Contractors who build insulated low-voltage boards for plants and large buildings need a wall-mounted distribution enclosure with two three-pole fuse switches for NH00 fuse links. An electrician must isolate an outgoing cable and change its fuses by hand while the rest of the board stays live. The supply runs through the box to its neighbours, or arrives by cable. Space for two more switches is kept closed until needed. The box joins an existing board family and sells at a middle price, about 2,000 a year.

| Need | Target or limit |
|---|---|
| Plan, set by neighbouring boxes | 640 x 440 mm |
| Depth from wall | at most 200 mm |
| Mass with fuses | at most 15 kg |
| Wall openings, from 9.5 mm off the wall | 248 x 93 mm, two above, two below; 368 x 93 mm each side |
| Neighbours' bars, 12 x 10 mm, height above lower edge | N 294, L1 243, L2 183, L3 123, PE 72 mm |
| Bar faces, from wall | phases 66, N and PE 46 mm |
| Rating | 690 V AC, 50 Hz; bars 250 A, each switch 125 A, at 40 °C |
| Short circuit | 10 kA, 17 kA peak |
| Clearance between phases | at least 8 mm |
| Cables | feed to 120, switched outgoing to 70, N and PE outgoing to 35 mm² |
| Fuse links | NH00, IEC 60269-2 |
| Force to close a switch | at most 200 N |
| Hand loads, lid off | 150 N on an open switch, 100 N pressed on the front |
| Touch, lid off, fuses in or out | 12 mm test finger meets no live metal |
| Protection | class II; IP65 with all walls closed; -25 to +40 °C |

# The design

The neighbouring boxes settle the plan, the wall openings and the five bars. What remains is everything between the bars and the hand. Three loads matter most: 250 A through the bars, the kick of 17 kA between them, and an electrician pulling fuses next to live copper.

**The shell and its weight**

A sheet-steel box is the obvious alternative. At 200 mm deep, less the openings, it has about 0.83 m² of wall. In 1.5 mm steel that is 9.8 kg. Five copper bars add 5 x 120 mm² x 638 mm x 8.96 g/cm³ = 3.4 kg, and six fuses 0.8 kg. That leaves 1 kg for both switches, the terminals and the supports, and class II would still need a lining. So the base is one moulding in PC V0, with a 3.5 mm floor. Four slides form the walls' openings and gasket grooves, and posts, lid threads and floor bosses come in the same shot. The lid is smoked PC, so the fuses can be seen without opening it.

The lid seal runs inside the four corner screws, so neither lid screws nor wall screws pierce the sealed room. A tongue 1.6 mm high presses a foam bead that stands 1.5 mm proud and is 6.5 mm deep: 3.1 mm, or 48%, at the screws.

**Holding and tapping the bars**

At 17 kA peak and 60 mm pitch, the force between two phase bars is 0.2 x 17² x span / 60. With supports only at the ends, 570 mm apart, that is 549 N. Treated as a simple beam, the bar sees 549 x 570 / 8 / 240 = 163 MPa and bows nearly 8 mm. A third support at 35 mm left of centre, between the switches and the spare space, cuts the longest span to 320 mm: 308 N, 51 MPa and under 1 mm. Supports and caps are PA6-GF30 V0.

I could drill the bars and bolt to them. A 9 mm hole for M8 leaves 3 x 10 = 30 mm² of a 12 mm bar, or 8.3 A/mm² at 250 A. Undrilled, the bar carries 250 / 120 = 2.1 A/mm², and a switch can sit anywhere between supports. So everything hooks round the bars. Each switch pole has a stamped S355 clamp with an M5 screw. Copper settles, so three nested disc springs of 660 N each keep about 2,000 N on the joint. Feed and outgoing terminals are stirrups of the same kind, with hardened C45 pressure plates. The price is that these clamps fit 12 x 10 bars only.

**A switch that one hand can close**

Each blade needs a firm grip, about 70 N a leg. With jaws flared 14 degrees and greased to a friction of 0.15, one blade takes about 2 x 70 x (0.25 + 0.15) = 56 N to enter. A carrier pushed straight in would need six times that, 336 N. I therefore hinge the carrier 68 mm below the middle of the fuses, with the handle 155 mm from the hinge. The blades engage about 103 and 32 mm from it, so the handle sees 3 x 56 x (103 + 32) / 155, about 150 N even if all six enter together.

The hinge also puts the parting where I want it. The upper jaws, on the cable side, open first and furthest. Three steel plates over each one split the arc, and a duct sends the gas back into its own pole, behind the guard. The carrier opens 70 degrees, and only there can its hooked cheeks lift off their flatted pins. Fuses are then changed away from the board: their lugs slide 7.5 mm in slots past a stainless spring catch.

The current path has to fit a 33 mm pole pitch. Feed straps are 20 x 3 mm copper. The narrowest section, beside a 4.3 mm hole, is 47 mm², or 2.7 A/mm² at 125 A. Load straps are 25 x 3 mm. Jaws are 1.5 mm CuCr1Zr, silvered, each backed by a steel hairpin spring. The straps run 31 mm in front of the bars, which lets them cross the bars of other phases. Barriers 2.5 mm thick divide the poles, and rise as fins between the fuses.

**Keeping fingers out**

The lower jaws stay live with the carrier away. I set all jaws further apart than on an open fuse base: 31 mm above the middle and 33.5 mm below. The blades then lie only 8.25 and 5.75 mm in them, up to 1.5 mm less on a short link. That is a deliberate trade: less contact length, in return for an apron in front of each live jaw and a hood over it. The blade slots are 6.3 mm wide.

A 3 mm PC sheet covers the rest. It is flat, with two windows and eight latch holes, so routing it in one set-up suits 2,000 a year without a mould over 600 mm long. Six pillars back it, and snap-in strips close the spare window. Lugs on the shrouds reach behind this guard, so they cannot come off before it.

**Making and assembling it**

Apart from the carrier's PC window, the switch mouldings are PA6-GF30 V0, at 4,000 a year each. Jaws, clamps, terminals and load straps are stamped; bars are sawn. Fuse links, disc springs, washers, O-rings and pan-head screws are bought.

The gaskets are glued in first. Two supports and two pillars follow, then the bars slide in from the left. Terminals go on from the right before the third support closes that end. Caps clamp the bars. Each switch is built on the bench with its straps and jaws, hung on the bars, and tightened with a 2.5 mm key through the deck. Shrouds and carriers follow, then guard, latches and lid.

**Check against the brief**

Plan: met, 640 x 440; free gaskets stand 1.5 mm out of each wall until squeezed. Openings: met at the wall's face, with 248 x 93 and 368 x 93 mm; 6.5 mm in, the tunnel steps in by 1 mm nearly all round. Bar positions: met, at 294, 243, 183, 123 and 72 mm above the lower edge, with faces 66 and 46 mm from the wall. Depth: met, 179 mm over the lid's screw tubes, where 200 mm is allowed. Mass: my estimate is 13.2 kg, and 13% more would still pass; to be weighed.

Rating: densities are modest, but about 110 W must leave through some 0.67 m² of wall once the back is covered. Temperature rise is to be tested. Nothing yet shows that the arc plates break 125 A at 690 V; that needs a breaking test to IEC 60947-3. Short circuit: the bars have margin at 51 MPa if they are half-hard copper, which yields at about 180 MPa, so the drawing must name that temper; the supports and joints are to be tested. Phase clearance: met, for a limit of 8 mm. At the fuses, the shortest way round a fin, which tapers to 1.5 mm, is about 5.5 + 1.5 + 5.5 = 12.5 mm with the largest body.

Cables: met. Feed terminals open 15.5 mm, saddles 11.8 mm, and outgoing N and PE terminals 9.6 mm; stranded conductors of 120, 70 and 35 mm² measure at most about 14.5, 11 and 7.9 mm. NH00 links: met for the links themselves; the lug slots and jaws take the standard's tolerances, but the jaw spacing departs from that of a plain base.

Closing force: about 150 N by calculation, against 200 N, to be tested. Pulling 150 N on an open switch puts 150 x 155 / 22.5 / 2 = 517 N on each of the two heels that stop it, and about 550 N on each cheek with the pull itself. Treated as a curved bar 21 mm wide, the hooked eye of a 2.4 mm cheek would see 104 MPa, near the 110 MPa or so that damp PA6-GF30 bears. The cheeks are therefore 3.4 mm thick, which brings it down to 73 MPa. They grow outward, so the switch base keeps its width and the switches stand 108.5 mm apart. The first mouldings must still be tried, and at working heat, which weakens the plastic. The guard should sink about 4 mm under 100 N; also to be tested, as are its blanking strips.

Test finger: to be tested. With the live jaws at 32.5 mm and the hoods 1 mm lower, only 0.4 to 0.7 mm would part the finger from a live jaw once the carrier is off. Play of 0.2 mm at the jaw, and about 0.2 mm each for base, shroud and slot, could use that up. So the live jaws sit 1 mm deeper behind both apron and hood. I expect at least 1.2 mm there, still the tightest margin in the box. The price is 1 mm of blade contact, which leaves 5.75 mm, or 4.25 mm on a short link. Whether that carries 125 A without overheating must be tested with the shortest links. Class II: met in layout, with no touchable metal outside. IP65 and the temperature range: to be tested. The lid bows between its corner screws, and I expect the seal's squeeze to fall to 29 to 36% midway along the long sides.

Spare space: met only when the supply comes from the next box. The window is 252 mm wide, enough for two switches of 107.8 mm, but the five feed terminals sit behind it and must go first. Question for the buyer: where all four switches are wanted, may a cable supply come in through a feed box alongside, at extra cost and wall space? Price: not costed; parts, moulds and assembly must be priced before release.

design.py (build123d, millimetres) builds the pieces and their assembly, and ends with product, the parts list, where each made piece names the folder of its shop programs. Its other words: bodies: what moves as one, the first standing still; joins: how the copies of a body hold; joints: a tree, each at 0 in the pose drawn; after: joints that move first; holds_by: the pair that keeps a setting, or hand, or load; lifts_off: kept on by its weight, or free to be pulled out; stops: copies that meet at the end of a range; followers: pushed along until they touch; order: each copy with the way it comes from, and how far; show: about six seconds of the product at work; stands: false if it is held, hung or bolted down; mounted: what a wall, door or bench holds; comes_out: pulls right out; limbs: a latch, tab or flap that bends as part of its piece; yearly: how many are made in a year; spec: the ratings, loads, sizes and flows of such a product; tools: tool points with their payload. Part 1 of 4:

FILE: design.py
"""Insulated busbar enclosure, 250 A, with two three-pole NH00 fuse switch disconnectors.

Pieces are drawn as the box lies on its back: X to the right, Y up the wall, Z out of the wall.
"""
from collections import namedtuple
from math import cos, radians, sqrt, tan

from build123d import *


DRAFT = 0.5
CUT = Mode.SUBTRACT

# ---- Base
WIDTH, HEIGHT, DEPTH = 640, 440, 179
BASE_DEPTH = 127
FLOOR = 3.5
BACK_LIP = 3
POST_INSET, POST_R, POST_DRAFT, POST_RIB = 13, 10.5, 1.5, 18
ROOM_INSET, ROOM_CORNER, ROOM_R = 21, 33, 1.5
WALL_SCREW_SEAT, WALL_SCREW_HOLE = 4.5, 5.6  # a 5 mm screw clamps the seat flat on the wall
PIER_HALF, PIER_HOLE = 19, 4
CORE_WALL, CORE_R, PIER_SKIN, PIER_ROOF, CHANNEL_SKIN = 2, 1.5, 2.5, 3, 5.5  # what the coring leaves
BOSS_INSET, BOSS_PITCH, BOSS_D, BOSS_TOP, BOSS_HOLE, BOSS_ROOT = 35, 25, 10, 14, 3.8, 1
BOSS_RIB_T, BOSS_RIB_TOP = 2, 10

# ---- Wall flanges
SHORT_WALL, LONG_WALL = WIDTH / 2, HEIGHT
OPENING_MARGIN, OPENING_BACK, OPENING_FRONT, OPENING_R = 36, 9.5, 102.5, 2
FLANGE_T = 6.5
TUNNEL_STEP, TUNNEL_DRAFT = 1, 1
GASKET_LIP, GASKET_W, GASKET_RIM, GASKET_R = 2.5, 4, 2, 3.5
GASKET_SUNK, GASKET_PROUD = 4, 1.5  # a flange plate squeezes it by 27%
CONNECTOR_SLOT = (20.5, 26.5)
CONNECTOR_DEPTH, CONNECTOR_UNDERCUT, CONNECTOR_WAY_W, CONNECTOR_WAY_T = 7, 34, 7, 3
SLOT_CORING, RIM_CORE_D, RIM_CORE_DEPTH, RIM_CORE_INSET = 10, 2.6, 4, 20.9  # behind and beside the posts' threads
CHANNEL_BACK = ((18.2, 19.5), (24.7, 26), (19, CONNECTOR_UNDERCUT))  # from the box's corner
GROOVE_FRONT, END_POCKET_REACH, END_POCKET_DEPTH = 120.5, 7.5, 4.5
SEAL_CORING = ((12, 7), (5, 11), (2.5, 14))  # from the opening's end, and depth
SEAL_CORING_END, GASKET_FOOT_W = 1.3, 3.4
TROUGH_END = 0.5
PEG_INSET, PEG_Z, PEG_D, MIDDLE_PEG = 9, 117, 3, 45
SOCKET_W, SOCKET_DEPTH = 7, 8
FLANGE_RIB_W = 3
FLANGE_RIBS = {SHORT_WALL: (-100, 0, 100), LONG_WALL: (-160, -60, 60, 160)}
SILL_GAP_HALF, SILL_LUG_X, SILL_LUG_START, SILL_LUG_H = 37, 25, 17, 2
SAW_MARK = {SHORT_WALL: 110, LONG_WALL: 165}

# ---- Lid seal
SEAL_INSET, SEAL_CORNER = 6.5, 42
SEAL_PIER_HALF, SEAL_PIER_STEP = 33, 10
SEAL_R = 6
SEAL_W, SEAL_DEPTH, SEAL_PROUD, SEAL_LIP = 4, 5, 1.5, 1.5
TONGUE_W, TONGUE_H, TONGUE_DRAFT = 2, 1.6, 12  # squeezes the bead by 3.1 (48%) at the screws, and by 29 to 36% midway, where the lid bows

# ---- Lid and its screws
LID_DEPTH = DEPTH - BASE_DEPTH
LID_FRONT = 50
LID_INSET, LID_FRONT_T, LID_DRAFT, LID_EDGE_R, LID_INNER_R = 5, 3.5, 1, 1.5, 1
LID_FLANGE_INSET, LID_FLANGE_T = 1.5, 4
GUSSET_TIP, RECESS_HALF, RECESS_DEPTH = 39.5, 40, 7.5
DIMPLE_D, DIMPLE_DEPTH, GATE_PAD_D = 12, 0.5, 14
TUBE_D, TUBE_BORE, TUBE_WAIST, TUBE_STEP = 24, 19.5, 18.6, 27
SHELF_Z, SHELF_T, SHELF_HOLE = 42.5, 3, 15.4
SEALING_HOLE, SEALING_Z, SEALING_TUBE_Y, SEALING_SCREW_X = 3, 36.5, 6.5, 4.2
LID_SCREW_HEAD_D, LID_SCREW_HEAD_H, LID_SCREW_BODY, LID_SCREW_NECK = 18.5, 9, 15, 9
LID_SCREW_BODY_END = 19
LID_SCREW_BORE, LID_THREAD_BORE = 4.5, 7
COLLAR_D, COLLAR_Z, COLLAR_H = 16.5, 3.5, 3
COLLAR_T, COLLAR_SLIT, COLLAR_SEAT, COLLAR_LEAD_IN = 1.4, 4, 12.2, 2.5
CROSS_L, CROSS_W, CROSS_DEPTH, CROSS_EYE, DISH_D = 13, 3.4, 13, 8.4, 15
LID_THREAD_D, LID_THREAD_CORE, LID_THREAD_PITCH, LID_THREAD_GRIP = 14, 12, 3, 25  # a stub trapezoidal thread
LID_THREAD_END, LID_THREAD_BOSS = BASE_DEPTH - LID_THREAD_GRIP - LID_THREAD_PITCH, 19.6
LID_SCREW_TURNS = 8.5

# ---- Touch guard, latches and blanking strips
GUARD_BACK, GUARD_T, GUARD_PLAY = 125, 3, 0.7
GUARD_FACE = GUARD_BACK + GUARD_T
SHEET_TOLERANCE = 0.3  # of the guard's thickness, as supplied
GUARD_GROOVE = GUARD_T + SHEET_TOLERANCE + 0.1  # between a strip and its barbs
FIELD_Y = -37
FIELD_IN, FIELD_OUT, FIELD_HALF, FIELD_OVER_SWITCH, FIELD_R = 27.5, 281.5, 98, 95, 1.4
LATCH_INSET, LATCH_SIDE_Y, LATCH_BOTTOM_X = 29, 135, (-235, -85, 85, 235)
LATCH_HEAD_D, LATCH_HEAD_H, LATCH_NIB, LATCH_SLOT = 13, 2.5, 1.2, 1.2
LATCH_NECK_D, LATCH_STEM_D, LATCH_FLATS, LATCH_GRIP, LATCH_BARB_L, LATCH_SLIT = 7, 6, 4.4, 13, 3, 2
LATCH_HOLE = LATCH_NECK_D + 0.3
CAM_D, CAM_PLAY, CAM_LEAD_IN = 13, SHEET_TOLERANCE + 0.3, 0.8  # it snaps on over the thickest sheet
CAM_REACH, CAM_TIP_W, CAM_LIP_T, CAM_FIN_T, CAM_FIN_H, CAM_FIN_LEAD_IN = 13, 6, 3.5, 2, 4, 2.5
RING_BORE, RING_CORD, RING_GAP = 8, 3, 2.4  # an O-ring of 50 Shore A brakes the latch, squeezed 10 to 30% as the sheet varies
LATCH_TURN = 90
PILLAR_D, PILLAR_WALL, PILLAR_OFFSET = 18, 2.5, (-18, BOSS_PITCH / 2)  # from its floor boss
MIDDLE_PILLARS = [(BOSS_INSET, BOSS_INSET), (BOSS_INSET, -BOSS_INSET - 2 * BOSS_PITCH)]  # floor bosses between the fields
LOWER_PILLARS = [(BOSS_INSET + k * BOSS_PITCH, BOSS_INSET - HEIGHT / 2) for k in (2, 7)]  # under the spare field
UPPER_PILLARS = [(x, BOSS_INSET + 3 * BOSS_PITCH) for x in (116, 235)]  # over it, on bosses of their own
STRIP_RIB, STRIP_HALF, STRIP_T, STRIP_GAP, STRIP_LAP = 18, 100.5, 2, 0.6, 1
WIDE_STRIPS, STRIP_PITCH = 4, 3 * STRIP_RIB + STRIP_GAP
NARROW_X = FIELD_IN - STRIP_LAP + 1.5 * STRIP_RIB
RELIEF_W, RELIEF_DEPTH = 6, 0.4
CLIP_W, CLIP_NOTCH_W, CLIP_NOTCH_DEPTH = 8, 11, 3.8
CLIP_DEPTH, CLIP_T, CLIP_BARB = 13, 1.5, 1.1
STRIP_HOOK_DEPTH, STRIP_LUG_W, STRIP_LUG_T, STRIP_BARB, STRIP_TILT = 7, 14, 1.5, 1.6, 4
STRIP_WEB_X, STRIP_WEB_T, STRIP_WEB_H, STRIP_WEB_HALF, STRIP_PLAY = 5, 1.3, 11, 90, 0.2

# ---- Busbars: 60 mm system, 12 x 10
BAR_W, BAR_T, BAR_LENGTH, BAR_PITCH = 12, 10, 638, 60
PHASE_FACE, OUTER_FACE, OUTER_BAR_Y = 66, 46, 111
PHASE_Y = (BAR_PITCH, 0, -BAR_PITCH)
BARS = [(OUTER_BAR_Y, OUTER_FACE), *((y, PHASE_FACE) for y in PHASE_Y), (-OUTER_BAR_Y, OUTER_FACE)]  # N, L1, L2, L3, PE
BAR_EDGE_R, BAR_PLAY = 0.5, 0.2
SUPPORT_X = (BOSS_INSET - WIDTH / 2, -BOSS_INSET, WIDTH / 2 - BOSS_INSET)
SUPPORT_W, SUPPORT_HALF, SUPPORT_BACK, SUPPORT_STEP, SUPPORT_R = 18, 130, 18, 92.5, 2
SUPPORT_ARCH = [(-30, SUPPORT_BACK), (-22, 39.5), (70, 39.5), (84, SUPPORT_BACK)]
SUPPORT_NOTCHES = ((-98, -70, 26), (86, 108, 24))  # from, to, and top
END_RECESS_W, END_RECESS_DEPTH, END_RECESS_Z = 13, 1, 33
SUPPORT_WALL, SUPPORT_ROOF, CELL_R, CELL_FLOOR_R = 2.5, 3, 1.5, 0.8
SUPPORT_FEET = (-BOSS_INSET - 2 * BOSS_PITCH - FIELD_Y, BOSS_INSET + BOSS_PITCH - FIELD_Y)  # on two floor bosses
FOOT_D, FOOT_T, FOOT_WELL, FOOT_HOLE = 14, 3.5, 10.6, 5.2
PILOT_D, PILOT_BOSS_D, PILOT_DEPTH, SCREW_HOLE = 3.4, 9, 14, 4.5  # for a 4.2 tapping screw
CAP_H, CAP_FLOOR, CAP_GAP, CAP_RIB_T = 12, 3, 0.4, 1.6
CAP_HOLES = [(s * y, face) for y, face in ((30, PHASE_FACE), (76, PHASE_FACE), (123, OUTER_FACE)) for s in (-1, 1)]

# ---- Stirrups that hook over a bar, and their pressure plates
Stirrup = namedtuple("Stirrup", "inside clear t bend_r thread collar tip spine toe lip")
TOE_LIP, HOOK_GAP = 1.5, 1.8
PITCHES = {5: 0.8, 6: 1, 8: 1.25}
FEED_TERMINAL = Stirrup(inside=18, clear=22, t=5, bend_r=4, thread=8, collar=0, tip=-13, spine=25, toe=11, lip=TOE_LIP)
OUTGOING_TERMINAL = Stirrup(inside=14, clear=14.5, t=4, bend_r=3.2, thread=6, collar=0, tip=-12, spine=21, toe=9, lip=TOE_LIP)
BAR_CLAMP = Stirrup(inside=18.9, clear=12.5, t=3, bend_r=2.4, thread=5, collar=2, tip=-9, spine=18.5, toe=7, lip=0)  # opens 1.3 over the bar; 2 N m
PLATE_L, PLATE_PLAY = 16, 0.3
TerminalScrew = namedtuple("TerminalScrew", "d length flats head_h spigot plate_t")
FEED_SCREW = TerminalScrew(d=FEED_TERMINAL.thread, length=25, flats=13, head_h=4, spigot=4, plate_t=4)
OUTGOING_SCREW = TerminalScrew(d=OUTGOING_TERMINAL.thread, length=18, flats=10, head_h=3, spigot=3, plate_t=3)
SWIVEL_PLAY, SWIVEL_FLARE, SWIVEL_SUNK = 0.1, 0.7, 0.3  # of the spigot on which a plate is riveted
FEED_X, FEED_PITCH, OUTGOING_X = 78, 42, (-6, 32)

# ---- Spring pack of a bar clamp: three nested disc springs DIN 2093 A 12.5 keep 2,000 N on a washer DIN 7349
DISC_SPRINGS, DISC_SPRING_OD, DISC_SPRING_ID, DISC_SPRING_T, DISC_SPRING_H0, DISC_SPRING_TRAVEL = 3, 12.5, 6.2, 0.7, 0.3, 0.22
THRUST_WASHER_D, THRUST_WASHER_BORE, THRUST_WASHER_T = 17, 6.4, 3
PACK_Z = THRUST_WASHER_T + DISC_SPRINGS * DISC_SPRING_T + DISC_SPRING_H0 - DISC_SPRING_TRAVEL  # over the strap
CLAMP_SCREW_L, CLAMP_FLANGE_D, CLAMP_FLANGE_T, CLAMP_PIN_D, CLAMP_PIN_L = 8, 9, 2, 6, 4.6
CLAMP_KEY, CLAMP_KEY_DEPTH = 2.5, 3
GUIDE_T, GUIDE_PLAY, GUIDE_STOP_Y, GUIDE_STOP_Z = 2, 0.3, (-4, 14), 14.7  # ribs of the base that keep a clamp in line with its bar

# ---- Fuse switch; its origin lies on the face of the middle bar
SWITCH_X = (-227, -118.5)
SWITCH_HALF_W, SWITCH_WAIST, SWITCH_HALF_L = 52.75, 50.2, 100
POLE_PITCH = 33
POLES = (-POLE_PITCH, 0, POLE_PITCH)
BARRIERS = (-POLE_PITCH / 2, POLE_PITCH / 2)
SWITCH_WALL = 2.5
SKIRT_HALF, SKIRT_BACK, SKIRT_GAP = 47.7, -17, 0.3  # passes a bar support
SKIRT_WALL, SKIRT_BARRIER = 1.8, 1.7
BAR_HOOK_TIP, BAR_HOOK_HEEL, BAR_HOOK_ROOT = -4, 13, 18
BARRIER_STEP, FIN_TOP, FIN_HALF, FIN_FOOT, FIN_GAP = 52, 90, 32, {1: 36.5, -1: 34}, 0.8  # the fins reach 5 past the largest link
SIDE_GROOVE_Z, SIDE_GROOVE_W, SIDE_GROOVE_DEPTH = (31.5, 34.5, 37.5), 1.2, 0.5
VENTS, VENT_W, VENT_PITCH, VENT_Z = 7, 2.5, 6, (41, 55)
STRAP_W, STRAP_T, STRAP_NECK, STRAP_Z = 20, 3, 17.6, 31
STRAP_TOP = STRAP_Z + STRAP_T
DECK_TOP = STRAP_TOP + SWITCH_WALL
DECK_BACK = STRAP_Z - SWITCH_WALL
STRAP_RIB_Y, STRAP_RIB_T, STRAP_RIB_Z = (-74, -54, -26, 10), 1.6, 24
FEED_STRAP_RUNS = ((22, -61), (-18, -61), (-83, -31))  # riser and far end of L1, L2, L3
STRAP_SCREW_Y, STRAP_THREAD, STRAP_TOE = (-56, -56, -67), 3, 10
KEY_HOLE, SLEEVE_D, SLEEVE_HOLE, SLEEVE_TOP = 4, 7, 7.5, 45  # for the key of the bar clamps
WAVE_WASHER_BORE, WAVE_WASHER_D, WAVE_WASHER_T = 3.2, 7, 0.5  # DIN 137, M3
LOAD_STRAP_W, LOAD_SCREWS, LOAD_PILOT_DEPTH, PALM_L = 25, ((5.5, BAR_PITCH - 6.7), (0, BAR_PITCH + 10.5)), 12, 15
SADDLE_Y, SADDLE_W, SADDLE_T, SADDLE_R, SADDLE_SCREW_X, SADDLE_HOLE = 83.5, 29, 4, 2.5, 9.25, 5.3
SADDLE_THREAD, SADDLE_SCREW_L, NUT_PLATE_T = 5, 25, 5
WASHER_D, WASHER_W, WASHER_T = 9.2, 1.8, 1.2  # DIN 127 B, M5
BAY_ENDS, BAY_WALLS, BAY_SILL, BAY_FLOOR = {1: 29.5, -1: 27.1}, {1: 1.3, -1: 1.7}, 50, 35.5  # the largest NH00 body swings out to 29.4
SHROUD_Z, SHROUD_T, SHROUD_END = 67, 2, 94
PANEL_Z, PANEL_HALF, PANEL_Y = 71, 49.5, (56, 91)
PRY_NOTCH_W = 10
FLAP_HALF, FLAP_ROOT, FLAP_SLIT = 11, 64, 2.6
JAW_RIB_X, JAW_RIB_T, JAW_RIB_H = 9, 1.5, 6
SHROUD_CATCH_Y, SHROUD_CATCH_Z, SHROUD_CATCH_W, SHROUD_BARB, SHROUD_RAMP = (45, 87.5), 54.5, 6, 0.8, 0.7
SHROUD_SIDES = {1: SWITCH_HALF_W, -1: SWITCH_WAIST}  # of the base, under the upper and the lower shroud
RELEASE_W, RELEASE_Z = 4, 58  # way for a screwdriver to a square barb
SHROUD_LUG_W, SHROUD_LUG_TOP = 7, GUARD_BACK - PHASE_FACE - 0.5  # behind the guard
BLADE_SLOT, BLADE_SLOT_ENDS, BLADE_LEAD_IN = 6.3, {1: 42, -1: 46.5}, 1
HOOD_HALF, HOOD_TOP, LIVE_APRON_T = 5.7, 74.5, 2.5  # over the live jaws
CHUTE_HALF, CHUTE_END, CHUTE_TOP, CHUTE_VENT_W, DUCT_END = 10.7, 50, 82, 10, 57.5
ARC_PLATE_W, ARC_PLATE_L, ARC_PLATE_T, ARC_PLATE_SLOT, ARC_PLATE_Z = 18, 16, 1, 9, (70.5, 74, 77.5)
CHUTE_START, ARC_GROOVE_X, ARC_GROOVE_DEPTH = CHUTE_END - SHROUD_T - ARC_PLATE_L, ARC_PLATE_W / 2 + 0.2, 1.5
STAKE_RIB_T, STAKE_HEAD_T = 1.3, 1.1  # a rib beside the grooves' mouths, and the head that is made of it

# ---- NH00 fuse link and its contacts, IEC 60269-2
FUSE_LENGTH, BLADE_T, BLADE_H = 78.5, 6, 15
FUSE_W, FUSE_UNDER, FUSE_OVER = 28, 12, 33
LUG_GAP, LUG_T, LUG_Z, LUG_H, LUG_NECK, LUG_HEAD = 45, 2, 35, 10, 6, 10
LUG_TOLERANCE, LUG_Z_TOLERANCE = 1.5, 0.8
BLADE_Z = 51.5
# A plain base has bare jaws at 28.25. These stand behind aprons: the upper one clear of the link's swing, the live lower one out of a finger's reach
JAW_EDGES = {1: 31, -1: 33.5}
JAW_FOOT_L, JAW_L, JAW_TIP_L, JAW_PLAY = 18, 16, 9, 0.2
JAW_W, JAW_T, JAW_KNEE, JAW_WAIST, JAW_FLARE, JAW_TIP_R = 14, 1.5, 12, (18, 28), 14, 3
SPRING_SEAT_D, SPRING_SEAT_Y, SPRING_SEAT_Z = 2.3, 3.2, sum(JAW_WAIST) / 2
JAW_SPRING_W, JAW_SPRING_T, JAW_SPRING_R = 8, 1, 5
PIP_D, PIP_H = 1.5, 0.9
JAW_FREE, JAW_SPRING_FREE, CATCH_FREE = 0.4, 9.5, 1.5  # degrees bent further than they sit
JAW_THREAD, JAW_HOLE, JAW_SCREW_Y, JAW_SCREW_PITCH = 4, 4.3, 9.3, 9.2
JAW_NUT_W, JAW_NUT_L, JAW_NUT_T = 8, 17.4, 3
CONE_WASHER_D, CONE_WASHER_T = 9, 1  # DIN 6796, M4
FUSE_SLIDE = 7.5
CATCH_T, CATCH_H, CATCH_HALF, CATCH_Y, CATCH_FLANK, CATCH_GRIP = 0.5, 8, 6.25, 13.8, 3.8, 0.15
CATCH_LEAD_IN = 4.1  # the empty catch's mouth is wider than a lug's head
CATCH_RIB_W, CATCH_RIB_T = 7, 1.6
KEEPER_Y, KEEPER_W = 18, 13  # the window's finger over the catch

# ---- Fuse carrier and window
CARRIER_HALF, CARRIER_FOOT, CARRIER_CREASE, CARRIER_HEAD = 50.5, -59, 55, 94
CARRIER_BACK, CARRIER_FACE, CARRIER_CROWN = 75, 98, 105
CARRIER_WALL, CARRIER_BARRIER, CARRIER_FRONT_T = 2.2, 1.6, 3
GRIP_HALF, SCOOP_START, SCOOP_END, SCOOP_BLEND = 41.5, 59, 71, 5
CREASE_R, SCOOP_R, SCOOP_LIP_R, SCOOP_CORNER_R = 60, 60, 5, 1.5
HANDLE_Y, HANDLE_BACK, HANDLE_CROWN = 80, 94, 4.5
HANDLE_CORE_HALF, ARM_CORE_W, ARM_WEB_Y = 33, 4.6, 69.5
HANDLE_RIB_T, HANDLE_RIB_X, ARM_NOTCH_DEPTH = 1.2, 22, 2
STUDS, STUD_W, STUD_H, STUD_PITCH, STUD_Y = 8, 2, 0.6, 11, (83.5, 90)
SEALING_SOCKET, SEALING_SOCKET_Y = 3.4, 72.5
REST_Y, REST_T = (82, 89), 2
LIP_X, LIP_T, LIP_ENDS, LIP_GAP = 50, 1.4, {1: 55, -1: 31.5}, 0.6
DETENT_Y, DETENT_Z, DETENT_BEAD, DETENT_NOSE, DETENT_SLIT = (8, 20), 63, 0.8, 4, 2
CAGE_HALF, CAGE_Y, CAGE_FLOOR, CAGE_PLAY = 9.5, (-30, 36), 2.4, 0.1
CAGE_Z = BLADE_Z + FUSE_OVER + CAGE_PLAY
LEDGE_TOP = BLADE_Z + LUG_Z - LUG_Z_TOLERANCE - CAGE_PLAY  # the ledges pass between the highest body and the lowest lug heads
LEDGE_RAMP_L, LEDGE_RAMP_H = 1.5, 0.3
CAGE_RIB_X, CAGE_RIB_T = 6, 1.4
LUG_ROOM_HALF, LUG_ROOM_Y = 6, (13, 26)
CATCH_ROOM = [(7, 34), (8, 31), (8, 22), (6.3, 12.8)]
LUG_WAY_HALF, LUG_WAY_END = 3.5, 28
LOBE_HOLE_HALF, LOBE_HOLE_Y = 4, (-36.5, -32)
PIVOT_Y, PIVOT_Z, PIVOT_D, PIVOT_FLAT, PIVOT_PLAY = -68, 58, 10, 3.6, 0.15
CHEEK_T, CHEEK_Y, CHEEK_TOP = 3.4, (-57, -33), 79.5
CHEEK_ROOM = (-81, -32)
CHEEK_HOOK = ((-8, 2), (-3, -3), (-3, -15), (8, -21), (26.5, -12), (26.5, 12))  # from the pivot, with the switch open
CHEEK_ROOT_Y = (-53, -29)  # the side wall runs down inside each cheek
HEEL_W, HEEL_L, HEEL_TOP = 6.5, 5, 95
OPEN_ANGLE, LIFT_OFF = 70, 9
WINDOW_T, LOBE_R, LOBE_X, LOBE_Y = 1.5, 13, 30.5, 25.75
WINDOW_CATCH_Z, WINDOW_CATCH_W, WINDOW_BARB, WINDOW_NOSE, WINDOW_PLAY = 90, 8, 0.8, 3, 0.2
PROBE_HOLE, PROBE_DIMPLE, PROBE_CROSS_L, PROBE_CROSS_W = 2.2, 6, 5, 0.6
SIGHT_HALF_W, SIGHT_HALF_L = 7.5, 11

# ---- Pan head screws: ISO 7045, or tapping screws for plastics
PanScrew = namedtuple("PanScrew", "d length head_d head_h tapping")
SUPPORT_SCREW = PanScrew(d=4.8, length=13, head_d=9.1, head_h=4, tapping=True)
CAP_SCREW = PanScrew(d=4.2, length=16, head_d=8, head_h=3.5, tapping=True)
LOAD_SCREW = CAP_SCREW._replace(length=13)
STRAP_SCREW = PanScrew(d=STRAP_THREAD, length=6, head_d=5.6, head_h=2.4, tapping=False)
JAW_SCREW = PanScrew(d=JAW_THREAD, length=10, head_d=8, head_h=3.1, tapping=False)
SADDLE_SCREW = PanScrew(d=SADDLE_THREAD, length=SADDLE_SCREW_L, head_d=9.5, head_h=3.7, tapping=False)

# ---- Patterns
ORIGIN = [(0, 0)]
QUARTERS = ((-1, 1), (1, 1), (1, -1), (-1, -1))
POSTS = [(sx * (WIDTH / 2 - POST_INSET), sy * (HEIGHT / 2 - POST_INSET)) for sx, sy in QUARTERS]
CORNERS = [Location((sx * WIDTH / 2, sy * HEIGHT / 2), turn) for (sx, sy), turn in zip(QUARTERS, (270, 180, 90, 0))]  # X and Y run into the box
PIERS = [Location((0, HEIGHT / 2), 0), Location((0, -HEIGHT / 2), 180)]  # Y points out of the box, as on the flanges
SHORT_FLANGES = [pier * Pos(x, 0) for pier in PIERS for x in (-SHORT_WALL / 2, SHORT_WALL / 2)]
LONG_FLANGES = [Location((-WIDTH / 2, 0), 90), Location((WIDTH / 2, 0), 270)]
FLANGES = {SHORT_WALL: SHORT_FLANGES, LONG_WALL: LONG_FLANGES}
AT_POLES = [(x, 0) for x in POLES]
AT_BARRIERS = [(x, 0) for x in BARRIERS]
BOTH_WAYS = [Rot(0, 0, 0), Rot(0, 0, 180)]


# ======== Sketches and features

def rect(x0, x1, y0, y1, r=0, at=ORIGIN):
    with BuildSketch() as sketch:
        with Locations(*at), Locations(((x0 + x1) / 2, (y0 + y1) / 2)):
            if r:
                RectangleRounded(abs(x1 - x0), abs(y1 - y0), r)
            else:
                Rectangle(abs(x1 - x0), abs(y1 - y0))
    return sketch.sketch


def square(side, at=ORIGIN, r=0):
    return rect(-side / 2, side / 2, -side / 2, side / 2, r, at)


def disc(d, at=ORIGIN):
    with BuildSketch() as sketch:
        with Locations(*at):
            Circle(d / 2)
    return sketch.sketch


def poly(points, r=0, at=ORIGIN):
    clockwise = sum((b[0] - a[0]) * (b[1] + a[1]) for a, b in zip(points, [*points[1:], points[0]])) > 0
    with BuildSketch() as sketch:
        with Locations(*at):
            Polygon(*(points[::-1] if clockwise else points), align=None)
        if r:
            fillet(sketch.vertices(), r)
    return sketch.sketch


def with_mirror(points):
    """The right half of an outline, followed by its left half."""
    return [*points, *((-x, y) for x, y in reversed(points) if x)]


def about_corners(points, r):
    """An outline on both sides of each of the box's diagonals."""
    return poly(points, r, CORNERS) + poly([(b, a) for a, b in points], r, CORNERS)


def pair(x, y=0):
    return [(-x, y), (x, y)]


def row(count, pitch):
    """Places at even steps about 0."""
    return [(k - (count - 1) / 2) * pitch for k in range(count)]


def box_outline(inset, r):
    return rect(inset - WIDTH / 2, WIDTH / 2 - inset, inset - HEIGHT / 2, HEIGHT / 2 - inset, r)


def bent_section(points, t, r):
    """Section of a strip of thickness t, bent with inside radius r along a middle line."""
    with BuildLine() as middle:
        FilletPolyline(*points, radius=r + t / 2)
    left, right = (middle.wire().offset_2d(t / 2, side=side, closed=False) for side in (Side.LEFT, Side.RIGHT))
    with BuildSketch() as sketch:
        with BuildLine():
            add([left, right])
            for end in (left @ 0, left @ 1):
                Line(end, min(right @ 0, right @ 1, key=lambda other: (other - end).length))
        make_face()
    return sketch.sketch


def pad(sketch, start, end, draft=DRAFT, plane=Plane.XY, mode=Mode.ADD, r=0):
    """Extrudes a sketch between two heights over a plane. It narrows toward the end by its draft, and r rounds the end's edges."""
    solids = extrude(sketch, amount=abs(end - start), mode=Mode.PRIVATE).solids()
    if draft:
        solids = [solid.draft(solid.faces().sort_by(Axis.Z)[1:-1], Plane.XY, draft) for solid in solids]
    if r:
        solids = [solid.fillet(r, solid.faces().sort_by(Axis.Z)[-1].edges()) for solid in solids]
    prism = Part(list(solids))
    if end < start:
        prism = mirror(prism, Plane.XY, mode=Mode.PRIVATE)
    return add(plane.offset(start) * prism, mode=mode)


def pocket(sketch, start, end, draft=DRAFT, plane=Plane.XY, r=0):
    return pad(sketch, start, end, draft, plane, CUT, r)


def across(section, half, mode=Mode.ADD):
    """Extrudes a section in Y and Z to both sides along X."""
    return pad(section, -half, half, 0, Plane.YZ, mode)


def turned(profile, mode=Mode.ADD):
    """Revolves a profile of radii and heights about Z."""
    return revolve(Plane.XZ * poly(profile), Axis.Z, mode=mode)


# ======== Enclosure

def seal_outline(grow):
    """All inside the lid seal's middle line, grown outward. The line passes inside the posts and piers."""
    x, y = WIDTH / 2 - SEAL_INSET, HEIGHT / 2 - SEAL_INSET
    upper = [(SEAL_PIER_HALF, y - SEAL_PIER_STEP), (SEAL_PIER_HALF + SEAL_PIER_STEP, y), (WIDTH / 2 - SEAL_CORNER, y), (x, HEIGHT / 2 - SEAL_CORNER)]
    with BuildSketch() as sketch:
        add(poly(with_mirror([*upper, *((a, -b) for a, b in reversed(upper))]), SEAL_R))
        offset(amount=grow)
    return sketch.sketch


def seal_band(width):
    return seal_outline(width / 2) - seal_outline(-width / 2)


def opening_outline(wall, grow, r):
    half = wall / 2 - OPENING_MARGIN + grow
    return rect(-half, half, OPENING_BACK - grow, OPENING_FRONT + grow, r)


def gasket_band(wall):
    return opening_outline(wall, GASKET_LIP + GASKET_W, GASKET_R + GASKET_W) - opening_outline(wall, GASKET_LIP, GASKET_R)


def gasket_feet(wall):
    """Two stepped feet place a wall gasket, and fill the coring of the front bar's ends. Z points into the wall"""
    half, low = wall / 2 - OPENING_MARGIN, OPENING_FRONT + GASKET_LIP + 0.1
    with BuildPart() as feet:
        for s in (-1, 1):
            for back, depth in SEAL_CORING:
                pad(rect(s * (half - back), s * (half + SEAL_CORING_END), low, low + GASKET_FOOT_W), GASKET_SUNK, depth)
    return feet.part


def flange_hollows(wall):
    """What a wall flange takes out of the base from the side. X runs along the wall, whose face lies at Y = 0."""
    half, mark, side, through = wall / 2 - OPENING_MARGIN, SAW_MARK[wall], Plane.XZ, ROOM_INSET + 2
    rib, rim = FLANGE_RIB_W / 2, GASKET_LIP + GASKET_W + GASKET_RIM
    gasket_z, groove_back = OPENING_FRONT + GASKET_LIP + GASKET_W / 2, OPENING_FRONT + rim
    pegs = [PEG_INSET - half, MIDDLE_PEG] if wall == LONG_WALL else [PEG_INSET - half]
    sockets = [(-x, PEG_Z) for x in pegs]
    with BuildPart() as hollows:
        # Stepped tunnel, with ribs that centre a flange plate
        pad(opening_outline(wall, 0, OPENING_R), 0, FLANGE_T, TUNNEL_DRAFT, side)
        pocket(rect(-rib, rib, -0.9, 0.9, at=[(x, z) for x in FLANGE_RIBS[wall] for z in (OPENING_BACK, OPENING_FRONT)]), FLANGE_T, 1, TUNNEL_DRAFT, side)
        pad(opening_outline(wall, -TUNNEL_STEP, OPENING_R), FLANGE_T, through, TUNNEL_DRAFT, side)
        if wall == LONG_WALL:
            pad(rect(-SILL_GAP_HALF, SILL_GAP_HALF, OPENING_BACK, OPENING_BACK + 3 * TUNNEL_STEP), 0, through, TUNNEL_DRAFT, side)
            fillet([hollows.edges().sort_by_distance((x, y, OPENING_BACK + TUNNEL_STEP / 2))[0] for x, y in pair(SILL_GAP_HALF, -FLANGE_T)], OPENING_R)
            pocket(rect(-rib, rib, -1, SILL_LUG_H, at=pair(SILL_LUG_X, OPENING_BACK)), through, SILL_LUG_START, TUNNEL_DRAFT, side)
        pad(gasket_band(wall), 0, GASKET_SUNK, 0, side)
        add(side * gasket_feet(wall))
        # Groove under the rim, and end pockets that follow the gasket round its corners
        pad(rect(1 - mark, mark - 1, groove_back, GROOVE_FRONT), 0, FLANGE_T, TUNNEL_DRAFT, side)
        for s in (-1, 1):
            end_pocket = rect(s * (mark + 1), s * (half + END_POCKET_REACH), gasket_z, GROOVE_FRONT)
            pad(end_pocket - opening_outline(wall, rim, GASKET_R + GASKET_W + GASKET_RIM), 0, END_POCKET_DEPTH, TUNNEL_DRAFT, side)
            # Coring under the lid seal, stepped to follow its bend
            for back, depth in SEAL_CORING:
                pad(rect(s * (half - back), s * (half + SEAL_CORING_END), groove_back + 0.2, GROOVE_FRONT - 0.1), END_POCKET_DEPTH, depth, TUNNEL_DRAFT, side)
        # Locating pegs and sockets
        pocket(disc(PEG_D, [(x, PEG_Z) for x in pegs]), FLANGE_T + 0.5, 0, TUNNEL_DRAFT, side)
        pocket(rect(-SOCKET_W / 2, SOCKET_W / 2, -PEG_D, SOCKET_W - PEG_D, at=sockets), FLANGE_T + 0.5, 0, TUNNEL_DRAFT, side)
        pad(disc(PEG_D + 0.3, sockets), 0, SOCKET_DEPTH, DRAFT, side)
        # Marks at which the front bar may be sawn out
        pad(rect(-0.5, 0.5, gasket_z, BASE_DEPTH, at=pair(mark)), 0, 0.5, 0, side)
        # Slots for box connectors
        for s in (-1, 1):
            for end, depth in ((BASE_DEPTH + 1, CONNECTOR_DEPTH), (LID_THREAD_END - FLOOR, SLOT_CORING)):
                pad(rect(*(s * (wall / 2 - x) for x in CONNECTOR_SLOT), BACK_LIP, end), 0, depth, TUNNEL_DRAFT, side)
    return hollows.part


def back_hollows():
    """What is cored out of the base from the back"""
    under_rim, inner = BASE_DEPTH - SEAL_DEPTH - SEAL_LIP, CORE_WALL - ROOM_INSET
    near, far = CONNECTOR_SLOT[0] + 1, CONNECTOR_UNDERCUT
    channel = [(CHANNEL_SKIN, CHANNEL_BACK[0][1]), *CHANNEL_BACK, (CHANNEL_SKIN, far)]
    with BuildPart() as hollows:
        # Connector channels, which leave a boss round each post's thread, and hollow piers
        pad(about_corners(channel, CORE_R), 0, under_rim)
        pocket(disc(LID_THREAD_BOSS, POSTS), under_rim, LID_THREAD_END - CORE_WALL)
        for x0, x1, skin in ((-far, -near, CHANNEL_SKIN), (-PIER_HALF, PIER_HALF, PIER_SKIN), (near, far, CHANNEL_SKIN)):
            pad(rect(x0, x1, inner, -skin, CORE_R, PIERS), 0, under_rim)
        pad(rect(CORE_WALL - PIER_HALF, PIER_HALF - CORE_WALL, -SEAL_INSET - CHANNEL_SKIN, PIER_SKIN - SEAL_INSET, 1, PIERS), under_rim, BASE_DEPTH - PIER_ROOF)
        # Sills
        for wall, places in FLANGES.items():
            half = wall / 2 - OPENING_MARGIN + 0.5
            pad(rect(-half, half, inner, -FLANGE_T, CORE_R, places), 0, OPENING_BACK - PIER_SKIN, r=1)
    return hollows.part


def corner_notches():
    """The open corners round the posts, which taper from the rim to the back."""
    rib = (POST_RIB + POST_RIB * tan(radians(TUNNEL_DRAFT)), -1)
    with BuildPart() as notches:
        pad(poly([(-1, -1), rib, (POST_RIB, POST_RIB), rib[::-1]], at=CORNERS), BACK_LIP, BASE_DEPTH, 0)
        pocket(box_outline(POST_INSET - POST_R, POST_R), BASE_DEPTH, 0, POST_DRAFT)
    return notches.part


def floor_bosses():
    xs = range(BOSS_INSET, WIDTH // 2 - BOSS_INSET + 1, BOSS_PITCH)
    ys = [HEIGHT // 2 - BOSS_INSET, *range(BOSS_INSET, HEIGHT // 2 - BOSS_INSET - BOSS_PITCH, BOSS_PITCH)]
    rows = [(sx * x, sy * y) for sx, sy in QUARTERS for x in xs for y in ys if x in (xs[0], xs[-1]) or y == ys[0]]
    return rows + UPPER_PILLARS


def floor_boss():
    """Boss for a 4.8 tapping screw, with a lead-in."""
    hole, top, foot = BOSS_HOLE / 2, BOSS_D / 2, BOSS_D / 2 + 0.2
    with BuildPart() as boss:
        turned([(hole, FLOOR), (foot + BOSS_ROOT, FLOOR), (foot, FLOOR + BOSS_ROOT), (top, BOSS_TOP), (hole + 0.5, BOSS_TOP), (hole, BOSS_TOP - 1.5)])
    return boss.part


def make_base():
    x, y, cut = WIDTH / 2 - ROOM_INSET, HEIGHT / 2 - ROOM_INSET, ROOM_CORNER - ROOM_INSET
    seat = SEAL_W / 2 + SEAL_LIP
    diagonals = [corner * Pos(BOSS_INSET, BOSS_INSET) * Rot(0, 0, 225) for corner in CORNERS]
    with BuildPart() as base:
        pad(box_outline(0, POST_INSET), 0, BASE_DEPTH, 0)
        add(corner_notches(), mode=CUT)
        # Room, seat of the guard and groove of the lid gasket
        pocket(poly(with_mirror([(x - cut, y), (x, y - cut), (x, cut - y), (x - cut, -y)])), BASE_DEPTH, FLOOR, r=ROOM_R)
        pocket(seal_outline(-seat), BASE_DEPTH, GUARD_BACK, 0)
        pocket(seal_band(SEAL_W), BASE_DEPTH, BASE_DEPTH - SEAL_DEPTH, 0)
        add(back_hollows(), mode=CUT)
        pocket(disc(PIER_HOLE, [pier * Pos(0, -SEAL_INSET) for pier in PIERS]), BASE_DEPTH, BASE_DEPTH - PIER_ROOF, 0)
        # Posts: thread for the lid screw, and under it the seat of a wall screw
        pocket(disc(LID_THREAD_D, POSTS), BASE_DEPTH, LID_THREAD_END, 0)
        pocket(disc(LID_THREAD_CORE, POSTS), LID_THREAD_END, WALL_SCREW_SEAT)
        pocket(disc(WALL_SCREW_HOLE, POSTS), WALL_SCREW_SEAT, 0)
        pocket(disc(RIM_CORE_D, [corner * Pos(RIM_CORE_INSET, RIM_CORE_INSET) for corner in CORNERS]), BASE_DEPTH, BASE_DEPTH - RIM_CORE_DEPTH)
        for wall, places in FLANGES.items():
            end, hollows = wall / 2 - OPENING_MARGIN - TROUGH_END, flange_hollows(wall)
            add([place * hollows for place in places], mode=CUT)
            # Coring of the front bar, and ways in for the box connectors
            outer, inner = SEAL_INSET + seat, ROOM_INSET - PIER_SKIN
            pocket(poly(with_mirror([(end - inner + outer, -outer), (end, -inner)]), 1, places), GUARD_BACK, OPENING_FRONT + CORE_WALL, r=0.7)
            ways = [place * Pos(x, 0.8 - CONNECTOR_DEPTH - CONNECTOR_WAY_T) for place in places for x, _ in pair(wall / 2 - CONNECTOR_SLOT[1])]
            pocket(rect(-CONNECTOR_WAY_W / 2, CONNECTOR_WAY_W / 2, 0, CONNECTOR_WAY_T, at=ways), BASE_DEPTH, PEG_Z)
        # Floor bosses; a rib ties the outermost to their corners
        boss = floor_boss()
        with Locations(*floor_bosses()):
            add(boss)
        pad(rect(BOSS_D / 2 - 1, BOSS_D + 4, -BOSS_RIB_T / 2, BOSS_RIB_T / 2, at=diagonals), FLOOR - 1, BOSS_RIB_TOP)
    return base.part


def make_wall_gasket(wall):
    """Z points into the wall. The gaskets are moulded and glued in, not foamed in place"""
    with BuildPart() as gasket:
        pad(gasket_band(wall), -GASKET_PROUD, GASKET_SUNK, 0)
        fillet(gasket.edges().group_by(Axis.Z)[0], GASKET_W / 2 - 0.5)
        add(gasket_feet(wall))
    return gasket.part


def make_short_gasket():
    return make_wall_gasket(SHORT_WALL)


def make_long_gasket():
    return make_wall_gasket(LONG_WALL)


def make_lid_gasket():
    """Bead of soft polyurethane foam, 25 to 50 kPa at 25%. It is moulded and glued in, not foamed in place"""
    with BuildPart() as gasket:
        pad(seal_band(SEAL_W), -SEAL_DEPTH, SEAL_PROUD, 0, r=SEAL_W / 2 - 0.2)
    return gasket.part


def sealing_windows(s):
    """Windows for a sealing wire in the two left (s = -1) or right (s = 1) screw tubes."""
    with BuildPart() as windows:
        pad(square(SEALING_HOLE, pair(HEIGHT / 2 - POST_INSET + SEALING_TUBE_Y, SEALING_Z), 0.6), s * WIDTH / 2, s * (WIDTH / 2 - POST_INSET + 3), DRAFT, Plane.YZ)
    return windows.part


def make_lid():
    """Z = 0 is the face that seats on the base's rim."""
    inside, ceiling = SEAL_INSET + TONGUE_W / 2, LID_FRONT - LID_FRONT_T
    recess = with_mirror([(RECESS_HALF, -inside), (RECESS_HALF - RECESS_DEPTH, -inside - RECESS_DEPTH)])
    with BuildSketch() as gussets:
        add(poly([(inside, inside), (GUSSET_TIP, inside), (inside, GUSSET_TIP)], at=CORNERS))
        add(disc(TUBE_D - 1, POSTS), mode=CUT)
        fillet(gussets.vertices(), LID_EDGE_R)
    with BuildPart() as lid:
        pad(box_outline(LID_INSET, POST_INSET - LID_INSET), 0, LID_FRONT, LID_DRAFT, r=LID_EDGE_R)
        pad(box_outline(LID_FLANGE_INSET, POST_INSET - LID_FLANGE_INSET), 0, LID_FLANGE_T, LID_DRAFT)
        fillet(lid.faces().filter_by(Plane.XY).sort_by(Axis.Z)[1].inner_wires()[0].edges(), LID_INNER_R)
        pad(disc(TUBE_D, POSTS), 0, LID_DEPTH, LID_DRAFT)
        pocket(seal_outline(-TONGUE_W / 2), 0, ceiling, LID_DRAFT, r=LID_INNER_R)
        pad(seal_band(TONGUE_W), 0, -TONGUE_H, TONGUE_DRAFT, r=TONGUE_W / 4)
        # Pockets outside the sealing wall, round the screw tubes and over the piers
        pocket(gussets.sketch + poly(recess, LID_EDGE_R, PIERS), 0, ceiling, r=LID_INNER_R)
        # Screw tubes: the head bears on a shelf, behind which the screw's collar has room to rise
        pocket(disc(TUBE_BORE, POSTS), LID_DEPTH, SHELF_Z)
        pocket(disc(TUBE_BORE, POSTS), 0, TUBE_STEP)
        pocket(disc(TUBE_WAIST, POSTS), TUBE_STEP, SHELF_Z - SHELF_T, r=LID_INNER_R / 2)
        pocket(disc(SHELF_HOLE, POSTS), SHELF_Z, SHELF_Z - SHELF_T, 0)
        for s in (-1, 1):
            add(sealing_windows(s), mode=CUT)
        # Dimple round the gate, and a pad behind it
        pocket(disc(DIMPLE_D), LID_FRONT, LID_FRONT - DIMPLE_DEPTH, 30)
        pad(disc(GATE_PAD_D), ceiling, ceiling - DIMPLE_DEPTH, 30)
    return lid.part

def screw_hollows():
    """Cross recess in a shallow dish, and the coring of body and neck."""
    top, web = LID_SCREW_HEAD_H, LID_SCREW_BODY_END - SHELF_Z
    with BuildPart() as hollows:
        for way in (Rot(0, 0, 0), Rot(0, 0, 90)):
            pad(rect(-CROSS_L / 2, CROSS_L / 2, -CROSS_W / 2, CROSS_W / 2, at=[way]), top, top - CROSS_DEPTH, 2)
        turned([(0, top), (CROSS_L / 2 + 0.5, top), (CROSS_EYE / 2, top - CROSS_DEPTH), (0, top - CROSS_DEPTH)], Mode.INTERSECT)
        pad(disc(DISH_D), top, top - 0.4, 0)
        pad(disc(CROSS_EYE), top, web + SHELF_T, r=1)
        for bore, end in ((LID_SCREW_BORE, web), (LID_THREAD_BORE, COLLAR_Z - SHELF_Z)):
            pad(disc(bore), -SHELF_Z - LID_THREAD_GRIP, end, r=0.8)
    return hollows.part


def make_lid_screw():
    """Z = 0 is the face under the head."""
    head, body, seat, neck, thread = (d / 2 for d in (LID_SCREW_HEAD_D, LID_SCREW_BODY, COLLAR_SEAT, LID_SCREW_NECK, LID_THREAD_D))
    end, shoulder, bead, tip = (z - SHELF_Z for z in (LID_SCREW_BODY_END, COLLAR_Z + COLLAR_H + 0.3, COLLAR_Z, -LID_THREAD_GRIP))
    top, rim = LID_SCREW_HEAD_H, body - 0.1
    with BuildPart() as screw:
        # Head, body, neck, groove and bead for the collar, and thread
        with BuildSketch(Plane.XZ) as section:
            add(poly([(0, top), (head - 0.5, top), (head, top - 0.5), (head, 0), (body, 0), (body, end), (neck, end),
                      (neck, shoulder + COLLAR_LEAD_IN), (rim, shoulder + 0.8), (rim, shoulder), (seat, shoulder), (seat, bead), (rim, bead), (rim, bead - 0.8),
                      (thread, bead - COLLAR_LEAD_IN), (thread, tip + 1), (thread - 1, tip), (0, tip)]))
            fillet(section.vertices().sort_by_distance((neck, end))[0], 1)
        revolve(axis=Axis.Z)
        add(screw_hollows(), mode=CUT)
        # Holes for a sealing wire
        pocket(disc(SEALING_HOLE, pair(SEALING_SCREW_X, SEALING_Z - SHELF_Z)), -head, head, 0, Plane.XZ)
    return screw.part


def make_screw_collar():
    """Slit spring ring. It closes as its screw is pressed through the lid's shelf, and opens behind it to keep the screw from falling out."""
    with BuildPart() as collar:
        Cylinder(COLLAR_D / 2, COLLAR_H, align=(Align.CENTER, Align.CENTER, Align.MIN))
        chamfer(collar.edges().filter_by(GeomType.CIRCLE), COLLAR_T / 2)
        Hole(COLLAR_D / 2 - COLLAR_T)
        pocket(rect(0, COLLAR_D, -COLLAR_SLIT / 2, COLLAR_SLIT / 2), 0, COLLAR_H, 0)
    return collar.part


# ======== Touch guard

LATCHES = [
    *(Location((s * (WIDTH / 2 - LATCH_INSET), y), 90 - 90 * s) for s in (-1, 1) for y in (LATCH_SIDE_Y, -LATCH_SIDE_Y)),
    *(Location((x, LATCH_INSET - HEIGHT / 2), 270) for x in LATCH_BOTTOM_X),
]  # X points to the nearest wall


def make_touch_guard():
    # The switch field steps down beside its narrow strip, and so keeps it from sliding
    step = FIELD_IN + 2 * (STRIP_RIB - STRIP_LAP)
    switch_field = [(-FIELD_IN, -FIELD_HALF), (-FIELD_IN, FIELD_HALF), (-step, FIELD_HALF), (-step, FIELD_OVER_SWITCH), (-FIELD_OUT, FIELD_OVER_SWITCH), (-FIELD_OUT, -FIELD_HALF)]
    with BuildPart() as guard:
        pad(seal_outline(-SEAL_W / 2 - SEAL_LIP - GUARD_PLAY), 0, GUARD_T, 0)
        pocket(poly(switch_field, FIELD_R, [(0, FIELD_Y)]), 0, GUARD_T, 0)
        pocket(rect(FIELD_IN, step + WIDE_STRIPS * STRIP_PITCH, -FIELD_HALF, FIELD_HALF, FIELD_R, [(0, FIELD_Y)]), 0, GUARD_T, 0)
        with Locations(*LATCHES):
            Hole(LATCH_HOLE / 2)
    return guard.part


def make_guard_pillar():
    """Stands on the floor and backs the guard beside a field. The origin lies on the axis of its floor boss, at the back of the box"""
    tube, bore, web = [PILLAR_OFFSET], PILLAR_D - 2 * PILLAR_WALL, GUARD_BACK / 2
    with BuildSketch() as lug:
        SlotCenterPoint(Vector(PILLAR_OFFSET) / 2, (0, 0), FOOT_D)
    with BuildPart() as pillar:
        for end in (FLOOR, GUARD_BACK):
            pad(disc(PILLAR_D, tube), BOSS_TOP, end, r=0.5)
        pad(lug.sketch, BOSS_TOP, BOSS_TOP + FOOT_T)
        pocket(disc(FOOT_HOLE), BOSS_TOP + FOOT_T, BOSS_TOP, 0)
        # Cored from both ends
        pocket(disc(bore, tube), FLOOR, web, r=1)
        pocket(disc(bore - 1, tube), GUARD_BACK, web + PILLAR_WALL, r=1)
    return pillar.part


def latch_stem(play):
    half = LATCH_FLATS / 2 + play
    return disc(LATCH_STEM_D + 2 * play) - rect(-LATCH_STEM_D, LATCH_STEM_D, half, LATCH_STEM_D, at=BOTH_WAYS)


def make_guard_latch():
    """Slotted head whose two nibs show the way of the cam; Z = 0 is the face under it."""
    head, neck, stem, barb = LATCH_HEAD_D / 2, LATCH_NECK_D / 2, LATCH_STEM_D / 2, -GUARD_T - LATCH_GRIP
    tip = barb - LATCH_BARB_L
    with BuildPart() as latch:
        turned([(0, LATCH_HEAD_H), (head, LATCH_HEAD_H), (head, 0), (neck, 0), (neck, -GUARD_T), (stem, -GUARD_T),
                (stem, barb), (neck, barb), (stem - 0.4, tip), (0, tip)])
        fillet(latch.edges().sort_by(Axis.Z)[-1], 1)
        pad(poly([(head - 1, -1.5), (head + LATCH_NIB, -0.3), (head + LATCH_NIB, 0.3), (head - 1, 1.5)], at=BOTH_WAYS), 0, LATCH_NIB, 0)
        pocket(rect(-LATCH_SLOT / 2, LATCH_SLOT / 2, -head, head), LATCH_HEAD_H, LATCH_HEAD_H - LATCH_SLOT, 0)
        # Split stem, whose flats turn the cam
        pocket(rect(-head, head, LATCH_FLATS / 2, head, at=BOTH_WAYS), tip, -GUARD_T, 0)
        pocket(rect(-LATCH_SLIT / 2, LATCH_SLIT / 2, tip - LATCH_SLIT, -GUARD_T / 2, LATCH_SLIT / 2 - 0.1), -head, head, 0, Plane.XZ)
    return latch.part


def make_latch_cam():
    """Sleeve behind the guard, Z = 0 at the guard. Its lip turns under the wall frame"""
    ledge = OPENING_FRONT - TUNNEL_STEP - (ROOM_INSET - FLANGE_T) * tan(radians(TUNNEL_DRAFT)) - GUARD_BACK - SHEET_TOLERANCE
    end = ledge - CAM_LIP_T
    frame = LATCH_INSET - ROOM_INSET - (BASE_DEPTH - GUARD_BACK - ledge) * tan(radians(DRAFT))
    span = (frame - CAM_FIN_T / 2) / cos(radians(LATCH_TURN / 2))
    nose = span + CAM_FIN_T / 2 - CAM_FIN_LEAD_IN
    with BuildSketch() as fin_plan:
        SlotCenterToCenter(2 * span, CAM_FIN_T, rotation=LATCH_TURN / 2)
    with BuildPart() as fins:
        pad(fin_plan.sketch, end, ledge + CAM_FIN_H)
        turned([(0, end), (nose, end), (nose - end, 0), (0, 0)], Mode.INTERSECT)
    with BuildPart() as cam:
        pad(poly([(0, -CAM_D / 2 + 0.5), (CAM_REACH, -CAM_TIP_W / 2), (CAM_REACH, CAM_TIP_W / 2), (0, CAM_D / 2 - 0.5)], 1.5), end, ledge)
        chamfer(cam.edges().group_by(Axis.Z)[-1], CAM_LEAD_IN)
        # Sleeve, with a seat for the friction ring
        pad(disc(CAM_D), end, -RING_GAP)
        pad(disc(RING_BORE), -RING_GAP, -CAM_PLAY, 0)
        # Two fins meet the frame at the ends of the quarter turn; their bevels lead the guard in
        add(fins.part)
        pocket(latch_stem(0.17), 0, -LATCH_GRIP)
        pocket(disc(LATCH_STEM_D + 1.7), end, -LATCH_GRIP)
    return cam.part


def make_strip(ribs):
    """Blanking strip, which laps its field all round; the origin lies on the guard's face, under the rib that has the clip."""
    edge, lug = FIELD_HALF - 0.1, STRIP_LUG_W / 2
    # The barbs pass behind the thickest sheet, and a ramp at the root of the clip's takes up the play
    clip_barb = [(-CLIP_BARB, -GUARD_GROOVE - 0.5), (-CLIP_BARB, -GUARD_GROOVE), (GUARD_T - GUARD_GROOVE, -GUARD_GROOVE), (0, -GUARD_T)]
    hook_barb = [(-STRIP_BARB, -GUARD_GROOVE - 1), (-STRIP_BARB, -GUARD_GROOVE), (0, -GUARD_GROOVE)]
    # Sections, inward from the field's edge
    clip = [(CLIP_NOTCH_DEPTH, 0), (CLIP_NOTCH_DEPTH + CLIP_T, 0), (CLIP_NOTCH_DEPTH + CLIP_T - 0.2, -CLIP_DEPTH), (0.3, -CLIP_DEPTH), (0.1, -STRIP_HOOK_DEPTH), *clip_barb,
            (0, 0.5), (CLIP_T, 0.5), (CLIP_T + 0.3, CLIP_T - CLIP_DEPTH), (CLIP_NOTCH_DEPTH - 0.2, CLIP_T - CLIP_DEPTH)]
    hook = [(0, 0), (STRIP_LUG_T, 0), (STRIP_LUG_T - 0.1, -STRIP_HOOK_DEPTH), (0.4, -STRIP_HOOK_DEPTH), *hook_barb]
    with BuildSketch() as bow:
        add(poly([(y - edge, z) for y, z in clip]))
        fillet(bow.vertices().group_by(Axis.Y)[1], 0.8)
        fillet(bow.vertices().group_by(Axis.Y)[0], 0.8 + CLIP_T)
    with BuildPart() as strip:
        pad(rect(ribs[0] - STRIP_RIB / 2, ribs[-1] + STRIP_RIB / 2, -STRIP_HALF, STRIP_HALF), 0, STRIP_T / 2, 0)
        for x in ribs:
            # Bevelled rib; the strip breaks to width between two of them
            pad(rect(x - STRIP_RIB / 2, x + STRIP_RIB / 2, -STRIP_HALF, STRIP_HALF), STRIP_T / 2, STRIP_T, 45)
            # Hook above, and below a lug that keeps the strips in line
            pad(poly([(edge - y, z) for y, z in hook]), x - lug, x + lug, 0, Plane.YZ)
            pad(rect(-lug, lug, 0, STRIP_LUG_T, at=[(x, STRIP_PLAY - edge)]), 0, -GUARD_T, 0)
            # Two webs stiffen it against a hand
            pad(rect(-STRIP_WEB_T / 2, STRIP_WEB_T / 2, -STRIP_WEB_HALF, STRIP_WEB_HALF, at=[(x + dx, 0) for dx, _ in pair(STRIP_WEB_X)]), 0, -STRIP_WEB_H)
        # Reliefs for a screwdriver
        pocket(rect(-RELIEF_W / 2, RELIEF_W / 2, edge, STRIP_HALF, at=[(x, 0) for x in ribs[1:]]), 0, RELIEF_DEPTH, 0)
        # Spring clip in its notch
        pocket(rect(-CLIP_NOTCH_W / 2, CLIP_NOTCH_W / 2, -STRIP_HALF, CLIP_NOTCH_DEPTH - edge), -GUARD_T, STRIP_T, 0)
        across(bow.sketch, CLIP_W / 2)
    return strip.part


def make_blanking_strip():
    return make_strip((-STRIP_RIB, 0, STRIP_RIB))


def make_narrow_strip():
    return make_strip((-STRIP_RIB, 0))
